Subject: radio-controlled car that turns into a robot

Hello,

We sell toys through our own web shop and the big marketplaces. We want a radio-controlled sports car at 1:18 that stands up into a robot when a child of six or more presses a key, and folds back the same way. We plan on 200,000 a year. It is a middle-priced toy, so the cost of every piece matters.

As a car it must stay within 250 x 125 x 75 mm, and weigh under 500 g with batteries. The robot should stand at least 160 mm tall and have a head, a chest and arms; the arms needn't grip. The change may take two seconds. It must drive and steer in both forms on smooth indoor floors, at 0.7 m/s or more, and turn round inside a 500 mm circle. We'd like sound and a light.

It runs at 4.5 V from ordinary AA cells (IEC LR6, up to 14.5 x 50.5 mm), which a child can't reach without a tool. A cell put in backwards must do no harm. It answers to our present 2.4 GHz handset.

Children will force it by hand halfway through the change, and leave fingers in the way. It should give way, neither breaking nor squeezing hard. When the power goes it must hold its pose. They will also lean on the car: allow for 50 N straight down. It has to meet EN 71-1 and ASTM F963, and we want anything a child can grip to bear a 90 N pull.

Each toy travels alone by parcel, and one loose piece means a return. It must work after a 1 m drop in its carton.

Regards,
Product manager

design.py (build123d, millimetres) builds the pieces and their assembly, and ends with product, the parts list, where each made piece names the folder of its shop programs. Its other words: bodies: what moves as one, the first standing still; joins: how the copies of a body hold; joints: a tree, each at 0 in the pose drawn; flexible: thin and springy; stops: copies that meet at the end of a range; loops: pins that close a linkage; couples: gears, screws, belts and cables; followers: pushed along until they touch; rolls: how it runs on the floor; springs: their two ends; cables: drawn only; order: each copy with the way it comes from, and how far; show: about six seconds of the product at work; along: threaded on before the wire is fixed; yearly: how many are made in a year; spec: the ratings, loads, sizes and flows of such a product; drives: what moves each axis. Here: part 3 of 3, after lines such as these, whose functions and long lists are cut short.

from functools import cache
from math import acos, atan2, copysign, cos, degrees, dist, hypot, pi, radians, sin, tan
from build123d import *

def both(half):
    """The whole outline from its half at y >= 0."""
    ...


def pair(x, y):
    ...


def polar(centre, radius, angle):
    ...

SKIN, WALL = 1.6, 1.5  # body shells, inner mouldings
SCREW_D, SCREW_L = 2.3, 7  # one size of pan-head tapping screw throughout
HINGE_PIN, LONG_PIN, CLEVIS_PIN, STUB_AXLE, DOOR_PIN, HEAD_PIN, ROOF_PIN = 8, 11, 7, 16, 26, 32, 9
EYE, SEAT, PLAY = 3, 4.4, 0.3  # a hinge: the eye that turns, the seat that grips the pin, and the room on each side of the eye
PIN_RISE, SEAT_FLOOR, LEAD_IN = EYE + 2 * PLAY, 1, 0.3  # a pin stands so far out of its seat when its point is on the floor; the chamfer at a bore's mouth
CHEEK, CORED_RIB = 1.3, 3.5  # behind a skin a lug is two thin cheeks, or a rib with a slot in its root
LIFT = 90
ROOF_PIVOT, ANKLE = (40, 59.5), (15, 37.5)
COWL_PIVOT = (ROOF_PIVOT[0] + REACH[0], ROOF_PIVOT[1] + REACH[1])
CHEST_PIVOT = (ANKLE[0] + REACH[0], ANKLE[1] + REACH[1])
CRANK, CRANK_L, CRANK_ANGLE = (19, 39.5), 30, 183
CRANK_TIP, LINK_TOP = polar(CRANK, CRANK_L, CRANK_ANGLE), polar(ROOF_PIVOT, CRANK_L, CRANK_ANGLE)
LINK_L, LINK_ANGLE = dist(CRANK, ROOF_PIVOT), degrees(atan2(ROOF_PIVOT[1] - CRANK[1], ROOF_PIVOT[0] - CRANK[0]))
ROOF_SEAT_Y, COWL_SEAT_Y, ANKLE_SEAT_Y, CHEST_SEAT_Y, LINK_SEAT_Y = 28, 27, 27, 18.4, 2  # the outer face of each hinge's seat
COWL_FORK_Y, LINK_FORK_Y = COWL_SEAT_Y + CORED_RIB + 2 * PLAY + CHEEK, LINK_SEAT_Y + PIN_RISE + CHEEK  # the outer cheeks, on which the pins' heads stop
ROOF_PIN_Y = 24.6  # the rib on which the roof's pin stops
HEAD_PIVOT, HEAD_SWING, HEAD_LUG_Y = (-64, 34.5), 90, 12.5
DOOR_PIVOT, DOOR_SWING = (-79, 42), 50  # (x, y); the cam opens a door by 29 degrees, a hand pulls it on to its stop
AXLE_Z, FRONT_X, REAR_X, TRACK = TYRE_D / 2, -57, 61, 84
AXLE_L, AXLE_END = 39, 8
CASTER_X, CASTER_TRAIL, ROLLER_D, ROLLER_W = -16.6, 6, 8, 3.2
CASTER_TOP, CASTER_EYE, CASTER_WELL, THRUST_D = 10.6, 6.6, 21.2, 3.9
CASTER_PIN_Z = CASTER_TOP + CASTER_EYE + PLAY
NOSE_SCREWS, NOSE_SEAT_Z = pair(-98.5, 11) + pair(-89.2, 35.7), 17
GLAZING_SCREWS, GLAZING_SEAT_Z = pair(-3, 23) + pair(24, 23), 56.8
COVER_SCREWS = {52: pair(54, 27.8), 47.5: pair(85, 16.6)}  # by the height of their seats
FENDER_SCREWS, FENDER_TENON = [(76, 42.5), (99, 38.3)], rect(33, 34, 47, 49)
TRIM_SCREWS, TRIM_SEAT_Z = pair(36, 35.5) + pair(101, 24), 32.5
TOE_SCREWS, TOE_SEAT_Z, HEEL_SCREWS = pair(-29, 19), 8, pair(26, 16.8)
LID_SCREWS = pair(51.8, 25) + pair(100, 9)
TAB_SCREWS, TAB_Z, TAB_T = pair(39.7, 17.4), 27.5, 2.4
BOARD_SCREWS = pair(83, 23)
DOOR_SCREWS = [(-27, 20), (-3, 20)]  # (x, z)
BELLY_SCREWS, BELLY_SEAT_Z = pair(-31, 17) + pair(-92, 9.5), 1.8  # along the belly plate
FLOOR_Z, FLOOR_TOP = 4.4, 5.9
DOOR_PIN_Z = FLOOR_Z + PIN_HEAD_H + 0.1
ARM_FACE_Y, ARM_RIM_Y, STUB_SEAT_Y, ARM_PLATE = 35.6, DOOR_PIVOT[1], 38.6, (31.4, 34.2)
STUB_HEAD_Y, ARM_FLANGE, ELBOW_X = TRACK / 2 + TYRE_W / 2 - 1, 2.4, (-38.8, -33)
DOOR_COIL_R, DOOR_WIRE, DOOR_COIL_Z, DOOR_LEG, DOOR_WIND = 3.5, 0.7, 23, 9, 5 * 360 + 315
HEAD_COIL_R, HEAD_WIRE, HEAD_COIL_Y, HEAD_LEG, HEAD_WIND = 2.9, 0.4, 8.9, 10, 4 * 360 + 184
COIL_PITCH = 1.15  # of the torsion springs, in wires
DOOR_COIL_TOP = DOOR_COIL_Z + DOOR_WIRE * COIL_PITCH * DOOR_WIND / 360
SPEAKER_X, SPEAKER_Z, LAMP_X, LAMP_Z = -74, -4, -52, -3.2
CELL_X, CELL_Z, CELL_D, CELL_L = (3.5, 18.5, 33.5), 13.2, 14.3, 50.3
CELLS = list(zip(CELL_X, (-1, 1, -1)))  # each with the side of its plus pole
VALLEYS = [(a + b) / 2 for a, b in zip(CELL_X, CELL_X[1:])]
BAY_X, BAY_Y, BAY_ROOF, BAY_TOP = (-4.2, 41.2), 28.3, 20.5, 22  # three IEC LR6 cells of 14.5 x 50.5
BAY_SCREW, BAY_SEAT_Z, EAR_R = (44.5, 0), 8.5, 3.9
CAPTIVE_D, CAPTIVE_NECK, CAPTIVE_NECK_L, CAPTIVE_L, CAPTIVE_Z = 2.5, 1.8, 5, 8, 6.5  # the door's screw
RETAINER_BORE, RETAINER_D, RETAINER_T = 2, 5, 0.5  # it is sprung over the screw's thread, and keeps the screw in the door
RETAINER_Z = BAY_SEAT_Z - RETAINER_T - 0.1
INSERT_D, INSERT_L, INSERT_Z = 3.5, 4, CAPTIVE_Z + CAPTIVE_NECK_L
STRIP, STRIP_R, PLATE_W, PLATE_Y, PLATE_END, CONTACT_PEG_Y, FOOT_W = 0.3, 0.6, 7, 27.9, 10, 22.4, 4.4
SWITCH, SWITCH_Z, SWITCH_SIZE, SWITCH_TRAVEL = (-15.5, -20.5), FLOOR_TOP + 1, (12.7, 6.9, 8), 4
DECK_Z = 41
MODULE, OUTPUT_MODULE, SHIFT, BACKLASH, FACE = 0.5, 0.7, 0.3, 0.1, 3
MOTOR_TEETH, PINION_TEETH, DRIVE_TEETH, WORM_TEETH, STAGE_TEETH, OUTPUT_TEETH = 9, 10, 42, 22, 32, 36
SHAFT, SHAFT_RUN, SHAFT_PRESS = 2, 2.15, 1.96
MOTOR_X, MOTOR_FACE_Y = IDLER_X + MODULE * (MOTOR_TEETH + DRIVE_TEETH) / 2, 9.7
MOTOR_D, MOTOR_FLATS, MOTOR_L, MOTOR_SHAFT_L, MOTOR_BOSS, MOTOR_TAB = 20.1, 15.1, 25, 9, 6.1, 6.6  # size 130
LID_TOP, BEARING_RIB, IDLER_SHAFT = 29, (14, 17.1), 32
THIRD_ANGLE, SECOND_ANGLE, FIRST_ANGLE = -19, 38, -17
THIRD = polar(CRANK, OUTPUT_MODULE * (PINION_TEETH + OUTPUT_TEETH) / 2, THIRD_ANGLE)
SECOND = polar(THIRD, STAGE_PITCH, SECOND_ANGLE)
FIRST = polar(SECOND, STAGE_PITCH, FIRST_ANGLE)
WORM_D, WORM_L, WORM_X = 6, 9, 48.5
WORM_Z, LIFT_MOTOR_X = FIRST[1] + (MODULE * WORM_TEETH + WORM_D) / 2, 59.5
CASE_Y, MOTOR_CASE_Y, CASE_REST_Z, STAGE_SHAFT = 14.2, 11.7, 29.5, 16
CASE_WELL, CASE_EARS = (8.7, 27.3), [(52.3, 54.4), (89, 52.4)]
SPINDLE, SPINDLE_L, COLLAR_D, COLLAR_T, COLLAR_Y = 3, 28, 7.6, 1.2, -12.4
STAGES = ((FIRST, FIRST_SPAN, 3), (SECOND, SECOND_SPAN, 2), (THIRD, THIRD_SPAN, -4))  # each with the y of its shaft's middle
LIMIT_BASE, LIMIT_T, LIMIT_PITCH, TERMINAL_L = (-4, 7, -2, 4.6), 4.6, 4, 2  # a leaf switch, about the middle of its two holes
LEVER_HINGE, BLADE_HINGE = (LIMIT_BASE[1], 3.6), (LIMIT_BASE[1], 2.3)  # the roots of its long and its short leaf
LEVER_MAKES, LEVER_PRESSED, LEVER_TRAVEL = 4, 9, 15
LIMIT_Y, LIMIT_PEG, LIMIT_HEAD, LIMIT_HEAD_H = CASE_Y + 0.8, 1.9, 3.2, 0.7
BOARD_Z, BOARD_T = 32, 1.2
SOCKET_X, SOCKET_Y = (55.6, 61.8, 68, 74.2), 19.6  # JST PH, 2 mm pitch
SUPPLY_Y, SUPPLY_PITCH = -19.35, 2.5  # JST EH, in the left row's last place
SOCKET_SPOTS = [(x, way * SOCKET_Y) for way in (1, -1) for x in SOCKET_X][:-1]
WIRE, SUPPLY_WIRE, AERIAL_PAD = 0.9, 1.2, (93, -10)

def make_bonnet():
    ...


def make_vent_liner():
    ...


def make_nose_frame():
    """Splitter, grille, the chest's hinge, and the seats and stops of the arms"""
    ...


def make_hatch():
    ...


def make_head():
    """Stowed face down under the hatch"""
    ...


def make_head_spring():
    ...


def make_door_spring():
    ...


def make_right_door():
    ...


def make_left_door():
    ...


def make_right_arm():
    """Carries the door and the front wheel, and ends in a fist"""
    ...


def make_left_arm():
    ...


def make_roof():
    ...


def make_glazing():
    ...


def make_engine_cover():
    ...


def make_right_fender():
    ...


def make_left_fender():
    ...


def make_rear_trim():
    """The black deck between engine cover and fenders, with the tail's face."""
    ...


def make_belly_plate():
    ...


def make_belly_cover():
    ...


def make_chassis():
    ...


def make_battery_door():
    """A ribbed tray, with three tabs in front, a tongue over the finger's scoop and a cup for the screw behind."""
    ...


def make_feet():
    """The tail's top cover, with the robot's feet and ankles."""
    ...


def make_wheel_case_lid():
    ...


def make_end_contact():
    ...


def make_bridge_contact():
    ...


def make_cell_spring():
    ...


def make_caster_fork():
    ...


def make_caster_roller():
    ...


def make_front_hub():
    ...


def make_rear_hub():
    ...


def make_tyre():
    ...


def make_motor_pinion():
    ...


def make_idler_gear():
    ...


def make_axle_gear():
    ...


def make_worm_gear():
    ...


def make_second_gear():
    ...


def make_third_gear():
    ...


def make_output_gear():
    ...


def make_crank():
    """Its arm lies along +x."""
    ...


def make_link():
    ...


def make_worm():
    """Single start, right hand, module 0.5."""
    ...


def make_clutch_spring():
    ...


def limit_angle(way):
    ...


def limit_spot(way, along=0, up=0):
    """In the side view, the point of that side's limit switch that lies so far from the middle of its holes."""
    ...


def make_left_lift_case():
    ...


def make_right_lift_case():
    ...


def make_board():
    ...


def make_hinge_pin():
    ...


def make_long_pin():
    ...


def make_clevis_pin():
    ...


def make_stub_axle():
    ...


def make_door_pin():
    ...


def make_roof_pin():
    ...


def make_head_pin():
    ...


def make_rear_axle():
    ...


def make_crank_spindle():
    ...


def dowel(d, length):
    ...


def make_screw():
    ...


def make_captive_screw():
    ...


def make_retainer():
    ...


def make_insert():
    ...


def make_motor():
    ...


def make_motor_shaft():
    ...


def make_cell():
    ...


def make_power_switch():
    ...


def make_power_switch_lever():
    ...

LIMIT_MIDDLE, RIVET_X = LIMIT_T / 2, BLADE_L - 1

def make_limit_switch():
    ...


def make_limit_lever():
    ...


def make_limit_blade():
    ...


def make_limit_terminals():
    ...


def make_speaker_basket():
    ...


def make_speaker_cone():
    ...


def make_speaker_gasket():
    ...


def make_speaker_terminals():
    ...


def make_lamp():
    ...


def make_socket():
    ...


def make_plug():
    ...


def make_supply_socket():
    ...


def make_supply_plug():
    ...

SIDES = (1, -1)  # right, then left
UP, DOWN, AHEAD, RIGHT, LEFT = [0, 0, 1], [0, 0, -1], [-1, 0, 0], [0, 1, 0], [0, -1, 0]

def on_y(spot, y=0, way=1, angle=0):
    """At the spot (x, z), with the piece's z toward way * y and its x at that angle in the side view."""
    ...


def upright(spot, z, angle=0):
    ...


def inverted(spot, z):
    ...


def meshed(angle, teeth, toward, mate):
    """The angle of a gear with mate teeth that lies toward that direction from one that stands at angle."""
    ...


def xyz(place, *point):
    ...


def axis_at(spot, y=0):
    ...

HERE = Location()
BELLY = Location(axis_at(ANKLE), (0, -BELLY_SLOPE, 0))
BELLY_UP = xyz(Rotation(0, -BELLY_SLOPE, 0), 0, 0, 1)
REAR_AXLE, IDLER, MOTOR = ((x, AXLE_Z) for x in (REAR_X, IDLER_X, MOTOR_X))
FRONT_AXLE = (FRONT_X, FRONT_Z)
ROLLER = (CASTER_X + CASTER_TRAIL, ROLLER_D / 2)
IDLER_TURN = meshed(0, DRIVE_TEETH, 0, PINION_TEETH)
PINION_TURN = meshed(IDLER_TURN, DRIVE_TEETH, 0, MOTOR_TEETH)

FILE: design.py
THIRD_TURN = meshed(CRANK_ANGLE, OUTPUT_TEETH, THIRD_ANGLE, PINION_TEETH)
SECOND_TURN = meshed(THIRD_TURN, STAGE_TEETH, SECOND_ANGLE, PINION_TEETH)
FIRST_TURN = meshed(SECOND_TURN, STAGE_TEETH, FIRST_ANGLE, PINION_TEETH)
WORM_TURN = 360 * (FIRST[0] - WORM_X) / (pi * MODULE) + (90 - FIRST_TURN) * WORM_TEETH
WHEEL_MOTORS = [on_y(MOTOR, way * MOTOR_FACE_Y, -way, 90) for way in SIDES]
LIFT_MOTOR = Plane((LIFT_MOTOR_X, 0, WORM_Z), RIGHT, AHEAD).location
LIMITS = [on_y(limit_spot(way), way * LIMIT_Y, way, limit_angle(way) + 180) for way in SIDES]
LEAVES = {"lever": (LEVER_HINGE, 0), "blade": (BLADE_HINGE, LEVER_MAKES)}  # each leaf's root, and how far it lags behind the long one
PRESSED = {name: Location(root) * Rotation(0, 0, lag - LEVER_PRESSED) * Location(root).inverse() for name, (root, lag) in LEAVES.items()}
SPEAKER = BELLY * inverted((SPEAKER_X, 0), SPEAKER_Z) * Rotation(0, 0, 90)
POWER = inverted(SWITCH, SWITCH_Z + SWITCH_SIZE[2])
HEAD_SPRING = on_y(HEAD_PIVOT, HEAD_COIL_Y + HEAD_WIRE * COIL_PITCH * HEAD_WIND / 360, -1)
DOOR_SPRINGS = [upright(DOOR_PIVOT, DOOR_COIL_Z), inverted((DOOR_PIVOT[0], -DOOR_PIVOT[1]), DOOR_COIL_TOP)]
SOCKETS = [upright(spot, BOARD_Z + BOARD_T) for spot in SOCKET_SPOTS]
SUPPLY = upright((SOCKET_X[-1], SUPPLY_Y), BOARD_Z + BOARD_T)
SCREWS = {
    "board": [upright(spot, BOARD_Z + BOARD_T) for spot in BOARD_SCREWS],
    "toes": [inverted(spot, TOE_SEAT_Z - WALL) for spot in TOE_SCREWS],
    "heels": [inverted(spot, BAY_ROOF) for spot in HEEL_SCREWS],
    "lift case": [on_y(spot, WALL) for spot in (CASE_WELL, *CASE_EARS)],
    "tabs": [upright(spot, TAB_Z + TAB_T) for spot in TAB_SCREWS],
    "fenders": [inverted(spot, DECK_Z - WALL) for spot in both(FENDER_SCREWS)],
    "belly": [BELLY * upright(spot, BELLY_SEAT_Z + WALL) for spot in BELLY_SCREWS],
    "glazing": [inverted(spot, GLAZING_SEAT_Z - WALL) for spot in GLAZING_SCREWS],
    "right arm": [on_y(spot, ARM_FACE_Y, -1) for spot in DOOR_SCREWS],
    "left arm": [on_y(spot, -ARM_FACE_Y) for spot in DOOR_SCREWS],
    "lid": [upright(spot, AXLE_Z + WALL) for spot in LID_SCREWS],
    "nose": [inverted(spot, NOSE_SEAT_Z - WALL) for spot in NOSE_SCREWS],
    "cover": [inverted(spot, seat - WALL) for seat, spots in COVER_SCREWS.items() for spot in spots],
    "trim": [inverted(spot, TRIM_SEAT_Z - WALL) for spot in TRIM_SCREWS]}
HINGE_PINS = {
    "chest": [on_y(CHEST_PIVOT, way * (CHEST_SEAT_Y + PIN_RISE), way) for way in SIDES],
    "crank": [on_y(CRANK_TIP, LINK_SEAT_Y + PIN_RISE)],
    "roller": [on_y(ROLLER, HINGE_PIN / 2)]}
LONG_PINS = {
    "ankles": [on_y(ANKLE, way * (ANKLE_SEAT_Y + PIN_RISE), way) for way in SIDES],
    "caster": [upright((CASTER_X, 0), CASTER_PIN_Z)]}
CLEVIS_PINS = {
    "cowl": [on_y(COWL_PIVOT, way * (COWL_FORK_Y - 0.05), way) for way in SIDES],
    "link": [on_y(LINK_TOP, LINK_FORK_Y - 0.05)]}


def named(piece, *numbers):
    return [f"{piece}-{n}" for n in numbers]

def fixings(use):
    """The copies of the screws or pins that have this use."""
    for piece, uses in (("Screw", SCREWS), ("Hinge pin", HINGE_PINS), ("Long pin", LONG_PINS), ("Clevis pin", CLEVIS_PINS)):
        every = [key for key, places in uses.items() for _ in places]
        if use in uses:
            return named(piece, *(n + 1 for n, key in enumerate(every) if key == use))


def leg_tips(place, wire, radius, leg, wind):
    end = polar(polar((0, 0), radius, wind - 90), leg, wind)
    return xyz(place, -leg, -radius, 0), xyz(place, *end, wire * COIL_PITCH * wind / 360)


if __name__ == "__main__":
    screw, hinge_pin, long_pin, clevis_pin = make_screw(), make_hinge_pin(), make_long_pin(), make_clevis_pin()
    motor, motor_shaft, motor_pinion, idler_gear, axle_gear = make_motor(), make_motor_shaft(), make_motor_pinion(), make_idler_gear(), make_axle_gear()
    rear_axle, stub_axle, door_pin, stage_shaft = make_rear_axle(), make_stub_axle(), make_door_pin(), dowel(SHAFT, STAGE_SHAFT)
    rear_hub, front_hub, tyre, door_spring = make_rear_hub(), make_front_hub(), make_tyre(), make_door_spring()
    cell, cell_spring, end_contact, bridge_contact = make_cell(), make_cell_spring(), make_end_contact(), make_bridge_contact()
    limit_switch, limit_lever, limit_blade, limit_terminals = make_limit_switch(), make_limit_lever(), make_limit_blade(), make_limit_terminals()
    socket, plug, roof_pin = make_socket(), make_plug(), make_roof_pin()
    assembly = Compound(children=[
        HERE * make_chassis(),  # Chassis-1
        HERE * make_feet(),  # Feet-1
        HERE * make_battery_door(),  # Battery door-1
        HERE * make_wheel_case_lid(),  # Wheel case lid-1
        HERE * make_rear_trim(),  # Rear trim-1
        HERE * make_engine_cover(),  # Engine cover-1
        HERE * make_right_fender(),  # Right fender-1
        HERE * make_left_fender(),  # Left fender-1
        HERE * make_roof(),  # Roof-1
        *[on_y(ROOF_PIVOT, way * ROOF_PIN_Y, way) * roof_pin for way in SIDES],  # Roof pin
        HERE * make_glazing(),  # Glazing-1
        HERE * make_bonnet(),  # Bonnet-1
        HERE * make_vent_liner(),  # Vent liner-1
        HERE * make_nose_frame(),  # Nose frame-1
        HERE * make_hatch(),  # Hatch-1
        HERE * make_head(),  # Head-1
        HEAD_SPRING * make_head_spring(),  # Head spring-1
        on_y(HEAD_PIVOT, HEAD_LUG_Y + CORED_RIB) * make_head_pin(),  # Head pin-1
        HERE * make_right_door(),  # Right door-1
        HERE * make_left_door(),  # Left door-1
        HERE * make_right_arm(),  # Right arm-1
        HERE * make_left_arm(),  # Left arm-1
        *[place * door_spring for place in DOOR_SPRINGS],  # Door spring
        *[inverted(spot, DOOR_PIN_Z) * door_pin for spot in pair(*DOOR_PIVOT)],  # Door pin
        BELLY * make_belly_plate(),  # Belly plate-1
        BELLY * make_belly_cover(),  # Belly cover-1
        SPEAKER * make_speaker_basket(),  # Speaker basket-1
        SPEAKER * make_speaker_cone(),  # Speaker cone-1
        SPEAKER * make_speaker_gasket(),  # Speaker gasket-1
        SPEAKER * make_speaker_terminals(),  # Speaker terminals-1
        BELLY * inverted((LAMP_X, 0), LAMP_Z + 1) * Rotation(0, 0, 90) * make_lamp(),  # Lamp-1
        *[on_y(REAR_AXLE, way * TRACK / 2, way) * rear_hub for way in SIDES],  # Rear hub
        *[on_y(FRONT_AXLE, way * TRACK / 2, way) * front_hub for way in SIDES],  # Front hub
        *[on_y(axle, way * TRACK / 2, way) * tyre for axle in (REAR_AXLE, FRONT_AXLE) for way in SIDES],  # Tyre
        *[on_y(FRONT_AXLE, way * STUB_HEAD_Y, way) * stub_axle for way in SIDES],  # Stub axle
        *[on_y(REAR_AXLE, way * AXLE_END, way) * rear_axle for way in SIDES],  # Rear axle
        *[on_y(REAR_AXLE, 0, way) * axle_gear for way in SIDES],  # Axle gear
        *[on_y(IDLER, 0, way, IDLER_TURN) * idler_gear for way in SIDES],  # Idler gear
        on_y(IDLER, -IDLER_SHAFT / 2) * dowel(SHAFT, IDLER_SHAFT),  # Idler shaft-1
        *[on_y(MOTOR, 0, way, PINION_TURN) * motor_pinion for way in SIDES],  # Motor pinion
        *[place * motor for place in (*WHEEL_MOTORS, LIFT_MOTOR)],  # Motor
        *[place * motor_shaft for place in (*WHEEL_MOTORS, LIFT_MOTOR)],  # Motor shaft
        upright((CASTER_X, 0), 0) * make_caster_fork(),  # Caster fork-1
        on_y(ROLLER) * make_caster_roller(),  # Caster roller-1
        HERE * make_right_lift_case(),  # Right lift case-1
        HERE * make_left_lift_case(),  # Left lift case-1
        Plane((WORM_X, 0, WORM_Z), DOWN, (1, 0, 0)).location * Rotation(0, 0, -WORM_TURN) * make_worm(),  # Worm-1
        on_y(FIRST, angle=FIRST_TURN) * make_worm_gear(),  # Worm gear-1
        on_y(SECOND, angle=SECOND_TURN) * make_second_gear(),  # Second gear-1
        on_y(THIRD, angle=THIRD_TURN) * make_third_gear(),  # Third gear-1
        *[on_y(spot, middle - STAGE_SHAFT / 2) * stage_shaft for spot, _, middle in STAGES],  # Stage shaft
        on_y(CRANK, angle=CRANK_ANGLE) * make_output_gear(),  # Output gear-1
        on_y(CRANK, angle=CRANK_ANGLE) * make_crank(),  # Crank-1
        on_y(CRANK, -SPINDLE_L / 2) * make_crank_spindle(),  # Crank spindle-1
        on_y(CRANK, COLLAR_Y + COLLAR_T) * make_clutch_spring(),  # Clutch spring-1
        on_y(polar(CRANK_TIP, LINK_L / 2, LINK_ANGLE), LINK_SEAT_Y + PLAY, angle=LINK_ANGLE) * make_link(),  # Link-1
        *[place * limit_switch for place in LIMITS],  # Limit switch
        *[place * limit_terminals for place in LIMITS],  # Limit terminals
        *[place * limit_lever for place in (LIMITS[0], LIMITS[1] * PRESSED["lever"])],  # Limit lever
        *[place * limit_blade for place in (LIMITS[0], LIMITS[1] * PRESSED["blade"])],  # Limit blade
        *[on_y((x, CELL_Z), way * (PLATE_Y - CELL_L), way) * cell for x, way in CELLS],  # Cell
        *[on_y((x, CELL_Z), -way * PLATE_Y, way) * cell_spring for x, way in CELLS],  # Cell spring
        *[upright((x, 0), 0, angle) * end_contact for x, angle in ((CELL_X[0], 180), (CELL_X[2], 0))],  # End contact
        *[upright((x, 0), 0, angle) * bridge_contact for x, angle in zip(VALLEYS, (0, 180))],  # Bridge contact
        inverted(BAY_SCREW, INSERT_Z) * make_insert(),  # Insert-1
        inverted(BAY_SCREW, CAPTIVE_Z) * make_captive_screw(),  # Captive screw-1
        upright(BAY_SCREW, RETAINER_Z) * make_retainer(),  # Retaining washer-1
        POWER * make_power_switch(),  # Power switch-1
        POWER * make_power_switch_lever(),  # Power switch lever-1
        upright((0, 0), BOARD_Z) * make_board(),  # Control board-1
        *[place * socket for place in SOCKETS],  # Socket
        *[place * plug for place in SOCKETS],  # Plug
        SUPPLY * make_supply_socket(),  # Supply socket-1
        SUPPLY * make_supply_plug(),  # Supply plug-1
        *[place * hinge_pin for places in HINGE_PINS.values() for place in places],  # Hinge pin
        *[place * long_pin for places in LONG_PINS.values() for place in places],  # Long pin
        *[place * clevis_pin for places in CLEVIS_PINS.values() for place in places],  # Clevis pin
        *[place * screw for places in SCREWS.values() for place in places],  # Screw
    ])


# ---------------------------------------------------------------- product
RED, BLACK, SILVER, WHITE = "#c4262c plastic", "black plastic", "#b4b7bb plastic", "white plastic"
POM, NYLON, STEEL = "acetal (POM)", "PA6", "cold-heading steel C10C"
MOTOR_130 = "small brushed DC motor 130, 3.7 V, 13000 rpm"
SLIDE_SWITCH = "slide switch SPDT, 12.7 x 6.9, 4 mm travel, lever 4, 3 A"
LEAF_SWITCH = "leaf switch, normally open, leaves 16 and 11, 3 mm overtravel, 16 V 0.5 A"
LOUDSPEAKER = "small loudspeaker 28 x 5, 8 ohm, 0.5 W"
SPEAKER_PARTS = ["Speaker basket-1", "Speaker cone-1", "Speaker gasket-1", "Speaker terminals-1"]
WHEEL_RATIO = DRIVE_TEETH / MOTOR_TEETH * DRIVE_TEETH / PINION_TEETH
LIFT_RATIO = WORM_TEETH * (STAGE_TEETH / PINION_TEETH) ** 2 * OUTPUT_TEETH / PINION_TEETH
MOTOR_RPM, MOTOR_RATED, MOTOR_STALL, CLUTCH_SLIP = 10500, 0.0007, 0.0026, 0.3  # under load; N m, the stall at the 1.4 A that cells and fuses pass
SPUR_YIELD, WORM_YIELD = 0.9, 0.39
HANDS = (("right", "Right", 1, 1), ("left", "Left", -1, 2))  # name, title, side and the number of its copies


def made(material, finish, *names, **more):
    return {name: {"folder": name.lower().replace(" ", "_"), "material": material, "finish": finish, **more} for name in names}


def bought(name, material, finish, grams):
    return {"bought": name, "material": material, "finish": finish, "grams": grams}


def hinge(name, on, moves, at, axis=RIGHT, **more):
    return {"name": name, "type": "hinge", "on": on, "moves": moves, "at": at, "axis": axis, **more}


def put(copies, way=None, travel=30, **more):
    return {"put": [copies] if isinstance(copies, str) else copies, **({"from": way, "travel": travel} if way else {}), **more}


def group(name, *steps):
    return {"group": name, "steps": list(steps)}


def from_sides(copies, travel=45):
    return [put(copy, way, travel) for copy, way in zip(copies, (RIGHT, LEFT))]


def lead(colour, *points, d=WIRE):
    """A stranded wire through points on the tail, or on the belly plate where they are lists."""
    spots = [Vector(*p) for p in points]
    ways = [(b - a).normalized() for a, b in zip(spots, spots[1:])]
    bearings = [(a + b).normalized() for a, b in zip(ways[:1] + ways, ways + ways[-1:])]
    return {"d": d, "finish": f"{colour} plastic", "through": [["belly" if isinstance(p, list) else "tail", list(p), [round(v, 2) for v in way]] for p, way in zip(points, bearings)]}


def plugged(socket, way, pole):
    """A lead's first two points: out of its plug and straight up."""
    supply = (socket, way) == (len(SOCKET_X) - 1, -1)
    x, y, z = SOCKET_X[socket], SUPPLY_Y - pole * SUPPLY_PITCH / 2 if supply else way * (SOCKET_Y + pole), BOARD_Z + BOARD_T + 8
    return (x, y, z), (x, y, z + 1)


def motor_leads(way):
    for pole, colour in ((1, "red"), (-1, "black")):
        y, aside, out, end = way * (SOCKET_Y + pole), way * (21 + pole * 0.6), way * (30.6 - pole * 1.2), MOTOR_FACE_Y + MOTOR_L + 3
        yield lead(colour, *plugged(0, way, pole), (53.4, aside, 45.6), (49.6, aside, 42), (49.6, aside, 37 + pole), (53, out, 34.5 + pole), (62, out, 31.5), (80 - 2 * pole, out, 31),
                   (MOTOR_X - 2 * pole - 2, way * 37.4, 30.4), (MOTOR_X + 0.9 - pole * 0.9, way * (40.4 - pole * 0.4), AXLE_Z + pole * MOTOR_TAB + 3.6), (MOTOR_X, way * end, AXLE_Z + pole * MOTOR_TAB))


def limit_leads(way):
    place, end = LIMITS[way < 0], LIMIT_BASE[0] - TERMINAL_L
    for pole, (_, tab) in zip((-1, 1), (LEVER_HINGE, BLADE_HINGE)):
        yield lead("yellow", *plugged(1, way, pole), (58.4, way * (SOCKET_Y + pole - 1), 47.6 + way), *(tuple(xyz(place, end + along, tab, LIMIT_MIDDLE)) for along in (-1.5, 0.4)))


def belly_leads(way, colour, *last):
    for pole in (1, -1):
        y, hole = way * (SOCKET_Y + pole), way * (22.4 + pole * 0.5)
        leg = [(-5, hole, 9), (-11.2, hole, 4), (-12.4, hole, 1.2), (-17, hole, -2.2), (-26, hole, -2.2), (-34, way * (21.5 + pole * 0.5), -2.2), (-42, way * (13 + pole * 0.6), -2.2)]
        yield lead(colour, *plugged(2, way, pole), (62, y, 49.2), (46, way * (21.4 + pole * 0.6), 49.2), (33, way * (23 + pole * 0.6), 46.5), *(xyz(BELLY, *p) for p in (*leg, *last[pole < 0])))


def cables():
    switch_x, switch_y, switch_z = *SWITCH, SWITCH_Z + SWITCH_SIZE[2] + 1.6
    back, channel = LIFT_MOTOR_X + MOTOR_L + 3, -30.65
    return [
        *motor_leads(1), *motor_leads(-1), *limit_leads(1), *limit_leads(-1),
        *belly_leads(-1, "white", [(-54, -5.4, -0.4), (SPEAKER_X + 8.9, -1.35, 0)], [(-54, -4.2, -0.4), (-59.5, 0, -0.2), (SPEAKER_X + 8.9, 1.35, 0)]),
        *belly_leads(1, "blue", [(LAMP_X + 2.5, 5.6, -0.8), (LAMP_X, 1.5, -0.4)], [(LAMP_X + 5, 1, -0.6), (LAMP_X + 0.25, -1.25, -0.4)]),
        lead("red", *plugged(3, 1, -1), (76, 16, 48.4), (83, 12.9, 50), (89, 10.6, 48.6), (back, MOTOR_TAB, WORM_Z)),
        lead("black", *plugged(3, 1, 1), (76, 17, 49.6), (83, 12.9, 51.4), (90.4, 10, 49.8), (91.2, 0, WORM_Z), (back, -MOTOR_TAB, WORM_Z)),
        lead("red", (CELL_X[0], -PLATE_Y - STRIP, 20), (CELL_X[0], channel + 0.5, 18.4), (CELL_X[0] - 3, channel, 17), (-2, channel, 17), (-5.4, channel, 17), (-7.8, channel + 1.6, 17), (switch_x + 5.6, switch_y - 4, switch_z), (switch_x + 4.7, switch_y - 0.2, switch_z), d=SUPPLY_WIRE),
        lead("red", (switch_x, switch_y - 0.2, switch_z), (switch_x + 1.6, switch_y - 5.4, switch_z - 1), (-7.8, channel + 1.6, 12.4), (-5.4, channel, 12), (-2, channel, 12), (20, channel, 12), (27, channel, 13), (31.6, channel, 19), (32.6, channel + 0.6, 24), (38, -23, 34), (43, -22.4, 42), (52, -22.6, 51), (68, -22, 51), *plugged(3, -1, 1)[::-1], d=SUPPLY_WIRE),
        lead("black", (CELL_X[2], PLATE_Y - 1.5, BAY_TOP + STRIP + 0.5), (38, 25, 23.4), (44.8, 20, 22.6), (45.4, 10, 20), (45.4, -10, 20), (45.4, -20, 26), (45.6, -22, 40), (53, -20.6, 51), (68, -17.5, 51), *plugged(3, -1, -1)[::-1], d=SUPPLY_WIRE),
        lead("yellow", (*AERIAL_PAD, BOARD_Z + BOARD_T), (94, -10, 36), (100, -9, 37.4), (104, 0, 37.4), (101, 11, 37.4)),  # aerial, a quarter wave long
    ]


def door_steps(hand, title, way, n):
    out, inward = [0, way, 0], [0, -way, 0]
    return [group(f"{hand} front wheel", put(f"Front hub-{n}"), put(f"Tyre-{n + 2}", inward, 16)),
            group(f"{hand} door", put(f"{title} door-1"), put(f"{title} arm-1", inward, 25), put(fixings(f"{hand} arm"), inward, 12), put(f"@{hand} front wheel", out, 22),
                  put(f"Stub axle-{n}", out, 22))]


def drive_steps(hand, title, way, n):
    inward = [0, -way, 0]
    return [group(f"{hand} motor", put([f"Motor-{n}", f"Motor shaft-{n}"]), put(f"Motor pinion-{n}", inward, 10)),
            group(f"{hand} rear wheel", put(f"Rear hub-{n}"), put(f"Tyre-{n}", inward, 16)),
            group(f"{hand} axle", put(f"Rear axle-{n}"), put(f"Axle gear-{n}", inward, 10), put(f"@{hand} rear wheel", [0, way, 0], 20))]  # both are pressed on with the axle's other end on the anvil


HEAD_TIPS = leg_tips(HEAD_SPRING, HEAD_WIRE, HEAD_COIL_R, HEAD_LEG, HEAD_WIND)
DOOR_TIPS = [leg_tips(place, DOOR_WIRE, DOOR_COIL_R, DOOR_LEG, DOOR_WIND) for place in DOOR_SPRINGS]
PLUGS = range(1, len(SOCKETS) + 1)
SPRUNG_CONTACTS = ("Bridge contact-1", "Bridge contact-2", "End contact-2")  # at the minus poles of the three cells

product = {
    "name": "Transforming RC car",
    "yearly": 200000,
    "pieces": {
        **made("ABS", RED, "Bonnet", "Hatch", "Roof", "Engine cover", "Right door", "Left door", "Right fender", "Left fender"),
        **made("ABS", BLACK, "Chassis", "Right lift case", "Left lift case", set=True),
        **made("ABS", BLACK, "Feet", "Battery door", "Wheel case lid", "Rear trim", "Nose frame", "Vent liner", "Belly cover", "Right arm", "Left arm"),
        **made("ABS", SILVER, "Head", "Belly plate"),
        **made("ABS", "#3a3c40 plastic", "Front hub", "Rear hub"),
        **made("ABS", "#16191d plastic", "Glazing"),
        **made("TPE", "black rubber", "Tyre"),
        **made(POM, WHITE, "Motor pinion", "Axle gear", "Worm gear", "Third gear", "Crank", "Link"),
        **made(NYLON, WHITE, "Idler gear", "Second gear", "Output gear"),
        **made(POM, BLACK, "Caster fork", "Caster roller"),
        **made("brass C360", "brass", "Worm"),
        **made(STEEL, "nickel", "Hinge pin", "Long pin", "Clevis pin", "Stub axle", "Door pin", "Head pin", "Roof pin", "Rear axle", "Crank spindle"),
        **made("stainless spring steel 301", "stainless steel", "Head spring", "Door spring", flexible=True),
        **made("spring steel", "steel", "Clutch spring"),
        **made("spring steel", "nickel", "Cell spring"),
        **made("steel DC01", "nickel", "End contact", "Bridge contact"),
        **made("FR4", "green plastic", "Control board"),
        "Motor": bought(MOTOR_130, "steel", "zinc steel", 16.6),
        "Motor shaft": bought(MOTOR_130, "steel", "steel", 0.27),
        "Power switch": bought(SLIDE_SWITCH, "zinc steel", "zinc steel", 1.54),
        "Power switch lever": bought(SLIDE_SWITCH, "pom", BLACK, 0.3),
        "Limit switch": bought(LEAF_SWITCH, "pbt", BLACK, 0.3),
        "Limit terminals": bought(LEAF_SWITCH, "phosphor bronze", "silver-plated", 0.011),
        "Limit lever": {**bought(LEAF_SWITCH, "phosphor bronze", "silver-plated", 0.08), "flexible": True},
        "Limit blade": {**bought(LEAF_SWITCH, "phosphor bronze", "silver-plated", 0.06), "flexible": True},
        "Speaker basket": bought(LOUDSPEAKER, "zinc steel", "zinc steel", 5.2),
        "Speaker cone": {**bought(LOUDSPEAKER, "paper or polyester film", "black", 0.16), "flexible": True},
        "Speaker gasket": bought(LOUDSPEAKER, "grey board", "grey", 0.08),
        "Speaker terminals": bought(LOUDSPEAKER, "epoxy board with solder pads", "green", 0.03),
        "Lamp": bought("colour-changing LED lamp 3 mm, 3 V 20 mA", "epoxy", "clear", 0.15),
        "Socket": bought("JST PH socket B2B-PH-K, 2 poles, 2 A", "PA66", WHITE, 0.15),
        "Plug": bought("JST PH plug PHR-2, 2 poles, 2 A", "PA66", WHITE, 0.1),
        "Supply socket": bought("JST EH socket B2B-EH-A, 2 poles, 3 A", "PA66", WHITE, 0.2),
        "Supply plug": bought("JST EH plug EHR-2, 2 poles, 3 A", "PA66", WHITE, 0.15),
        "Captive screw": {**bought(f"captive pan head screw M{CAPTIVE_D}x{CAPTIVE_L}, necked, thread 3 long", "steel", "nickel", 0.45),
                          "threads": [{"male": True, "d": CAPTIVE_D, "pitch": 0.45, "from": [0, 0, -CAPTIVE_NECK_L], "to": [0, 0, -CAPTIVE_L]}]},
        "Retaining washer": {**bought(f"nylon retaining washer for M{CAPTIVE_D}, {RETAINER_BORE} x {RETAINER_D} x {RETAINER_T}", "PA66", WHITE, 0.01), "flexible": True},
        "Insert": {"bought": f"INSERT M{CAPTIVE_D}x{INSERT_L}"},
        "Cell": {"bought": "CELL AA", "grams": 23},
        "Idler shaft": {"bought": f"ISO2338 {SHAFT}x{IDLER_SHAFT}"},
        "Stage shaft": {"bought": f"ISO2338 {SHAFT}x{STAGE_SHAFT}"},
        "Screw": {"bought": f"TAPPING {SCREW_D}x{SCREW_L}"},
    },
    "bodies": {
        "tail": ["Chassis-1"],
        # The output gear runs loose on the spindle and drives the crank through sprung face teeth, which jump at about 0.3 N m
        "crank": ["Crank-1", "Output gear-1", "Crank spindle-1", "Clutch spring-1", *fixings("crank")],
        "link": ["Link-1"],
        "roof": ["Roof-1", "Glazing-1", *fixings("link"), *fixings("glazing"), *fixings("cowl")],
        "belly": ["Belly plate-1", "Belly cover-1", *SPEAKER_PARTS, "Lamp-1", *fixings("belly"), *fixings("ankles"), *fixings("chest")],
        "nose": ["Nose frame-1", "Bonnet-1", "Vent liner-1", "Head pin-1", "Head spring-1", *named("Door pin", 1, 2), *named("Door spring", 1, 2), *fixings("nose")],
        "head": ["Hatch-1", "Head-1"],
        **{name: copies for hand, title, way, n in HANDS for name, copies in (
            (f"{hand} door", [f"{title} arm-1", f"{title} door-1", f"Stub axle-{n}", *fixings(f"{hand} arm")]),
            (f"{hand} front wheel", [f"Front hub-{n}", f"Tyre-{n + 2}"]),
            (f"{hand} wheel", [f"Rear axle-{n}", f"Axle gear-{n}", f"Rear hub-{n}", f"Tyre-{n}"]),
            (f"{hand} idler", [f"Idler gear-{n}"]),
            (f"{hand} rotor", [f"Motor shaft-{n}", f"Motor pinion-{n}"]),
            *((f"{hand} {name}", [f"Limit {name}-{n}"]) for name in LEAVES))},
        "third gear": ["Third gear-1"], "second gear": ["Second gear-1"], "worm gear": ["Worm gear-1"], "lift rotor": ["Motor shaft-3", "Worm-1"],
        "caster": ["Caster fork-1", *fixings("caster"), *fixings("roller")], "roller": ["Caster roller-1"], "switch lever": ["Power switch lever-1"],
    },
    "joins": [
        *([pin, seat, "press"] for use, seats in (("ankles", ["Belly plate-1"] * 2), ("chest", ["Belly plate-1"] * 2), ("cowl", ["Glazing-1"] * 2),
                                                  ("crank", ["Crank-1"]), ("link", ["Roof-1"]), ("caster", ["Caster fork-1"]), ("roller", ["Caster fork-1"])) for pin, seat in zip(fixings(use), seats)),
        # The tyres aren't pressed on, but stretched over the hubs' flanges
        *([a, b, "press"] for hand, title, way, n in HANDS for a, b in (
            (f"Motor pinion-{n}", f"Motor shaft-{n}"), (f"Axle gear-{n}", f"Rear axle-{n}"), (f"Rear hub-{n}", f"Rear axle-{n}"), (f"Tyre-{n}", f"Rear hub-{n}"), (f"Tyre-{n + 2}", f"Front hub-{n}"),
            (f"Stub axle-{n}", f"{title} arm-1"), (f"Door pin-{n}", "Nose frame-1"), (f"Roof pin-{n}", "Engine cover-1"))),
        *([f"{title} lift case-1", f"Limit switch-{n}", "stake"] for hand, title, way, n in HANDS),
        *(["Chassis-1", f"{kind} contact-{n}", "stake"] for kind in ("End", "Bridge") for n in (1, 2)),
        *([f"Cell spring-{n}", plate, "solder"] for n, plate in enumerate(SPRUNG_CONTACTS, 1)),
        ["Insert-1", "Chassis-1", "press"],  # heat-set
        ["Crank spindle-1", "Crank-1", "press"], ["Head pin-1", "Bonnet-1", "press"], ["Head-1", "Hatch-1", "glue"],
        ["Lamp-1", "Belly plate-1", "glue"], ["Vent liner-1", "Bonnet-1", "glue"], ["Speaker gasket-1", "Belly plate-1", "glue"],
        ["Worm-1", "Motor shaft-3", "glue"],  # with retaining compound
        *([f"Socket-{n}", "Control board-1", "solder"] for n in PLUGS), ["Supply socket-1", "Control board-1", "solder"],
        *([f"Plug-{n}", f"Socket-{n}", "press"] for n in PLUGS), ["Supply plug-1", "Supply socket-1", "press"],  # the plugs hold by a friction lock and pull out by hand
    ],
    "joints": [
        hinge("lift", "tail", "crank", axis_at(CRANK), range=[0, LIFT]),
        hinge("link", "crank", "link", axis_at(CRANK_TIP, LINK_SEAT_Y), range=[-LIFT, 0]),
        hinge("roof", "tail", "roof", axis_at(ROOF_PIVOT), range=[0, LIFT]),
        hinge("belly", "tail", "belly", axis_at(ANKLE), range=[0, LIFT]),
        hinge("nose", "belly", "nose", axis_at(CHEST_PIVOT), range=[-LIFT, 0]),
        hinge("head", "nose", "head", axis_at(HEAD_PIVOT), range=[0, HEAD_SWING]),
        *(joint for hand, title, way, n in HANDS for joint in (
            hinge(f"{hand} door", "nose", f"{hand} door", [DOOR_PIVOT[0], way * DOOR_PIVOT[1], AXLE_Z], [0, 0, way], range=[0, DOOR_SWING]),
            hinge(f"{hand} front wheel", f"{hand} door", f"{hand} front wheel", axis_at(FRONT_AXLE, way * TRACK / 2)),
            hinge(f"{hand} wheel", "tail", f"{hand} wheel", axis_at(REAR_AXLE, way * TRACK / 2)),
            hinge(f"{hand} idler", "tail", f"{hand} idler", axis_at(IDLER, way * MOTOR_FACE_Y)),
            hinge(f"{hand} rotor", "tail", f"{hand} rotor", axis_at(MOTOR, way * MOTOR_FACE_Y)),
            *(hinge(f"{hand} {name}", "tail", f"{hand} {name}", xyz(LIMITS[n - 1], *root, LIMIT_MIDDLE), [0, -way, 0], flexes=f"Limit {name}-{n}",
                    range=[end - (LEVER_PRESSED - lag) * (way < 0) for end in (0, LEVER_TRAVEL - lag)]) for name, (root, lag) in LEAVES.items()))),
        hinge("third gear", "tail", "third gear", axis_at(THIRD)),
        hinge("second gear", "tail", "second gear", axis_at(SECOND)),
        hinge("worm gear", "tail", "worm gear", axis_at(FIRST)),
        hinge("lift rotor", "tail", "lift rotor", [LIFT_MOTOR_X, 0, WORM_Z], [1, 0, 0]),
        hinge("caster", "tail", "caster", [CASTER_X, 0, CASTER_TOP], UP),
        hinge("roller", "caster", "roller", axis_at(ROLLER)),
        {"name": "power", "type": "slide", "on": "tail", "moves": "switch lever", "at": [*SWITCH, SWITCH_Z], "axis": [1, 0, 0], "range": [0, SWITCH_TRAVEL]},
    ],
    # The lift's stops are on the legs, so that a push against them passes by link and gearbox; a push the other way slips the clutch.
    # Against its stop a door bears about 20 N at its tip and the head 25 N: five times the toy's weight, and much more than tips it over.
    "stops": [
        {"joint": "lift", "at": 0, "between": ["Belly plate-1", "Feet-1"]}, {"joint": "lift", "at": LIFT, "between": ["Belly cover-1", "Feet-1"]},
        {"joint": "head", "at": HEAD_SWING, "between": ["Hatch-1", "Bonnet-1"]},
        *({"joint": f"{hand} door", "at": end, "between": [f"{title} arm-1", "Nose frame-1"]} for hand, title, way, n in HANDS for end in (0, DOOR_SWING)),
    ],
    "loops": [{"between": ["link", "roof"], "at": axis_at(LINK_TOP, LINK_SEAT_Y), "axis": RIGHT}, {"between": ["nose", "roof"], "at": axis_at(COWL_PIVOT), "axis": RIGHT}],
    "couples": [
        *(couple for hand, title, way, n in HANDS for couple in (
            {"follows": f"{hand} idler", "drive": f"{hand} wheel", "ratio": -DRIVE_TEETH / PINION_TEETH, "between": [f"Idler gear-{n}", f"Axle gear-{n}"]},
            {"follows": f"{hand} rotor", "drive": f"{hand} idler", "ratio": -DRIVE_TEETH / MOTOR_TEETH, "between": [f"Motor pinion-{n}", f"Idler gear-{n}"]})),
        {"follows": "third gear", "drive": "lift", "ratio": -OUTPUT_TEETH / PINION_TEETH, "between": ["Third gear-1", "Output gear-1"]},
        {"follows": "second gear", "drive": "third gear", "ratio": -STAGE_TEETH / PINION_TEETH, "between": ["Second gear-1", "Third gear-1"]},
        {"follows": "worm gear", "drive": "second gear", "ratio": -STAGE_TEETH / PINION_TEETH, "between": ["Worm gear-1", "Second gear-1"]},
        {"follows": "lift rotor", "drive": "worm gear", "ratio": -WORM_TEETH, "between": ["Worm-1", "Worm gear-1"]},
    ],
    "followers": [
        {"joint": "head", "between": ["Hatch-1", "Glazing-1"], "toward": 1},
        *({"joint": f"{hand} door", "between": [f"{title} arm-1", "Belly plate-1"], "toward": -1} for hand, title, way, n in HANDS),
        *({"joint": f"{hand} {name}", "between": [f"Limit {name}-{n}", pusher], "toward": -1} for hand, title, way, n in HANDS for name, pusher in zip(LEAVES, ("Belly plate-1", f"Limit lever-{n}"))),
    ],
    "springs": [
        {"copy": "Head spring-1", "from": ["nose", HEAD_TIPS[0]], "to": ["head", HEAD_TIPS[1]]},
        *({"copy": f"Door spring-{n}", "from": ["nose", DOOR_TIPS[n - 1][0]], "to": [f"{hand} door", DOOR_TIPS[n - 1][1]]} for hand, title, way, n in HANDS),
    ],
    "drives": [
        # The lift has no brake of its own: its worm locks itself. Its peak is the clutch's; a limit switch slows it down before each stop
        {"joint": "lift", "by": ["Motor-3", "Motor shaft-3"], "rated": round(MOTOR_RATED * LIFT_RATIO * WORM_YIELD * SPUR_YIELD**3, 2), "peak": CLUTCH_SLIP, "speed": round(6 * MOTOR_RPM / LIFT_RATIO), "brake": True},
        *({"joint": f"{hand} wheel", "by": [f"Motor-{n}", f"Motor shaft-{n}"], "rated": round(MOTOR_RATED * WHEEL_RATIO * SPUR_YIELD**2, 3),
           "peak": round(MOTOR_STALL * WHEEL_RATIO * SPUR_YIELD**2, 3), "speed": round(6 * MOTOR_RPM / WHEEL_RATIO)} for hand, title, way, n in HANDS),
    ],
    "rolls": {"along": AHEAD, "wheels": [["right wheel", "Tyre-1"], ["left wheel", "Tyre-2"], ["roller", "Caster roller-1"]]},

    # Supply: three AA cells, 4.5 V, through the slide switch (3 A), a plug that fits no other socket (3 A) and the board's resettable fuse of 2 A; a transistor blocks reversed cells.
    # The lift never runs together with the wheels, so that the most drawn for longer than a reversal is 2.8 A, by both wheel motors stalled. The slide switch is the only stop.
    # The board's regulator gives 3.3 V, 100 mA, to receiver and controller; a diode and a reservoir keep it fed while the motors reverse. The aerial is a wire with one free end.
    # Each motor: its own H-bridge of 4 A transistors, and two leads from its plug (wheels left and right 1, lift right 4). Each wheel motor has a resettable fuse of 0.5 A.
    # Limit switches: controller inputs (plugs 2). When one trips, the lift runs on for 0.6 s at 40% of the voltage: some 20 degrees, so that it reaches its stop and stalls there at 0.24 N m,
    # under the clutch's slip. It is cut off after 3 s.
    # Speaker (plug left 3) and lamp (plug right 3): a transistor and a series resistor each; their leads cross the ankle hinge in a loop.
    # The controller's program isn't part of this design
    "cables": cables(),
    "order": [
        *(step for hand in HANDS for step in drive_steps(*hand)),
        group("wheel trains", put("Idler shaft-1"), *from_sides(named("Idler gear", 1, 2), 20), *from_sides(["@right motor", "@left motor"], 20), *from_sides(["@right axle", "@left axle"], 20)),
        group("caster", put("Caster fork-1"), put("Caster roller-1", DOWN, 10), put(fixings("roller"), RIGHT, 12)),
        group("board", put("Control board-1"), put([*named("Socket", *PLUGS), "Supply socket-1"], UP, 8)),
        *(group(f"minus contact {n}", put(plate), put(f"Cell spring-{n}", [0, way, 0], 12)) for n, (plate, (x, way)) in enumerate(zip(SPRUNG_CONTACTS, CELLS), 1)),
        group("clutch", put("Crank spindle-1"), put("Clutch spring-1", RIGHT), put("Output gear-1", RIGHT), put("Crank-1", RIGHT)),
        group("lift motor", put(["Motor-3", "Motor shaft-3"]), put("Worm-1", AHEAD, 12)),
        group("lift", put("Left lift case-1"), put(named("Stage shaft", 1, 2, 3), RIGHT), put("@clutch", RIGHT), put("Third gear-1", RIGHT), put("Worm gear-1", RIGHT), put("@lift motor", RIGHT),
              put("Second gear-1", RIGHT), put("Right lift case-1", RIGHT), put(fixings("lift case"), RIGHT, 25)),
        group("belly", put("Belly plate-1"), put(SPEAKER_PARTS, BELLY_UP, 15), put("Lamp-1", BELLY_UP, 15), put("Belly cover-1", BELLY_UP, 15), put(fixings("belly"), BELLY_UP, 15), put("Nose frame-1", DOWN),
              *from_sides(fixings("chest"), 35), put(named("Door pin", 1, 2), DOWN, 35)),
        group("head", put("Hatch-1"), put("Head-1", DOWN, 20), put("Head spring-1", RIGHT, 10)),
        group("bonnet", put("Bonnet-1"), put("Vent liner-1", DOWN, 35), put("@head", UP), put("Head pin-1", RIGHT, 70)),
        group("tail panels", put("Rear trim-1"), put(["Right fender-1", "Left fender-1"], UP, 50), put(fixings("fenders"), DOWN, 45), put("Engine cover-1", UP), put(fixings("cover"), DOWN, 55)),
        # The pins of link and cowl are squeezed in on the bench, with an anvil behind each fork.
        group("roof", put("Roof-1"), put("Link-1", DOWN, 35), put(fixings("link"), RIGHT, 55), put("Glazing-1", path=[[0, 0, -9], [-70, 0, -42]]), put(fixings("glazing"), DOWN, 35),
              put("@bonnet", DOWN, 45), *from_sides(fixings("cowl"))),
        *(step for hand in HANDS for step in door_steps(*hand)),
        put("Chassis-1"), put("Insert-1", DOWN, 15), put("@caster", DOWN, 15), put(fixings("caster"), UP),
        put("@wheel trains", UP, 35), put("Wheel case lid-1", UP), put(fixings("lid"), UP), put("@board", UP), put(fixings("board"), UP),
        put("End contact-1", UP), *(put(f"@minus contact {n}", UP) for n in (1, 2, 3)), put(["Power switch-1", "Power switch lever-1"], UP, 35),
        put("Feet-1", UP, 40), put(fixings("toes") + fixings("heels"), DOWN), put("@lift", UP, 40), put(fixings("tabs"), UP, 40),
        put("@belly", path=[[-8, 0, 0], [0, 0, 60]], turn={"at": axis_at(ANKLE), "axis": RIGHT, "angle": 25}), *from_sides(fixings("ankles")),
        *(put([f"Limit {part}-{n}" for part in ("switch", *LEAVES, "terminals")], path=[[0, way * 7, 0], [0, 0, 30]]) for hand, title, way, n in HANDS),
        put([*named("Plug", *PLUGS), "Supply plug-1"], UP), put("@tail panels", UP, 60), put(fixings("trim"), DOWN, 45),
        # The doors drop onto their pins and their springs are hooked in the open; the bonnet then closes over both.
        put(["@right door", "@left door"], UP, 50), put(named("Door spring", 1, 2), UP, 15),
        put("@roof", UP, 60), put(fixings("nose"), DOWN), *from_sides(named("Roof pin", 1, 2)),
        # For the last pin both doors are held open, and the anvil comes from the left.
        put(fixings("crank"), RIGHT, 65),
        put(named("Cell", 1, 2, 3), DOWN, 25),
        group("battery door", put("Battery door-1"), put("Retaining washer-1", UP, 8)),
        put("@battery door", path=[[1.2, 0, -0.3], [0, 0, -15]], turn={"at": [BAY_X[0] - WALL - 0.4, 0, FLOOR_Z], "axis": RIGHT, "angle": 10}), put("Captive screw-1", DOWN, 20),
    ],
    "show": [{"move": {"power": SWITCH_TRAVEL}, "seconds": 0.3}, {"move": {"roll": 160}, "seconds": 1}, {"move": {"lift": LIFT}, "seconds": 1.6}, {"light": True, "seconds": 0.4}, {"move": {"roll": 0}, "seconds": 1.4}, {"move": {"lift": 0}, "seconds": 1.6}],
    "spec": {"size": [225, 108, 68], "grams": 400, "volts": 4.5},
}
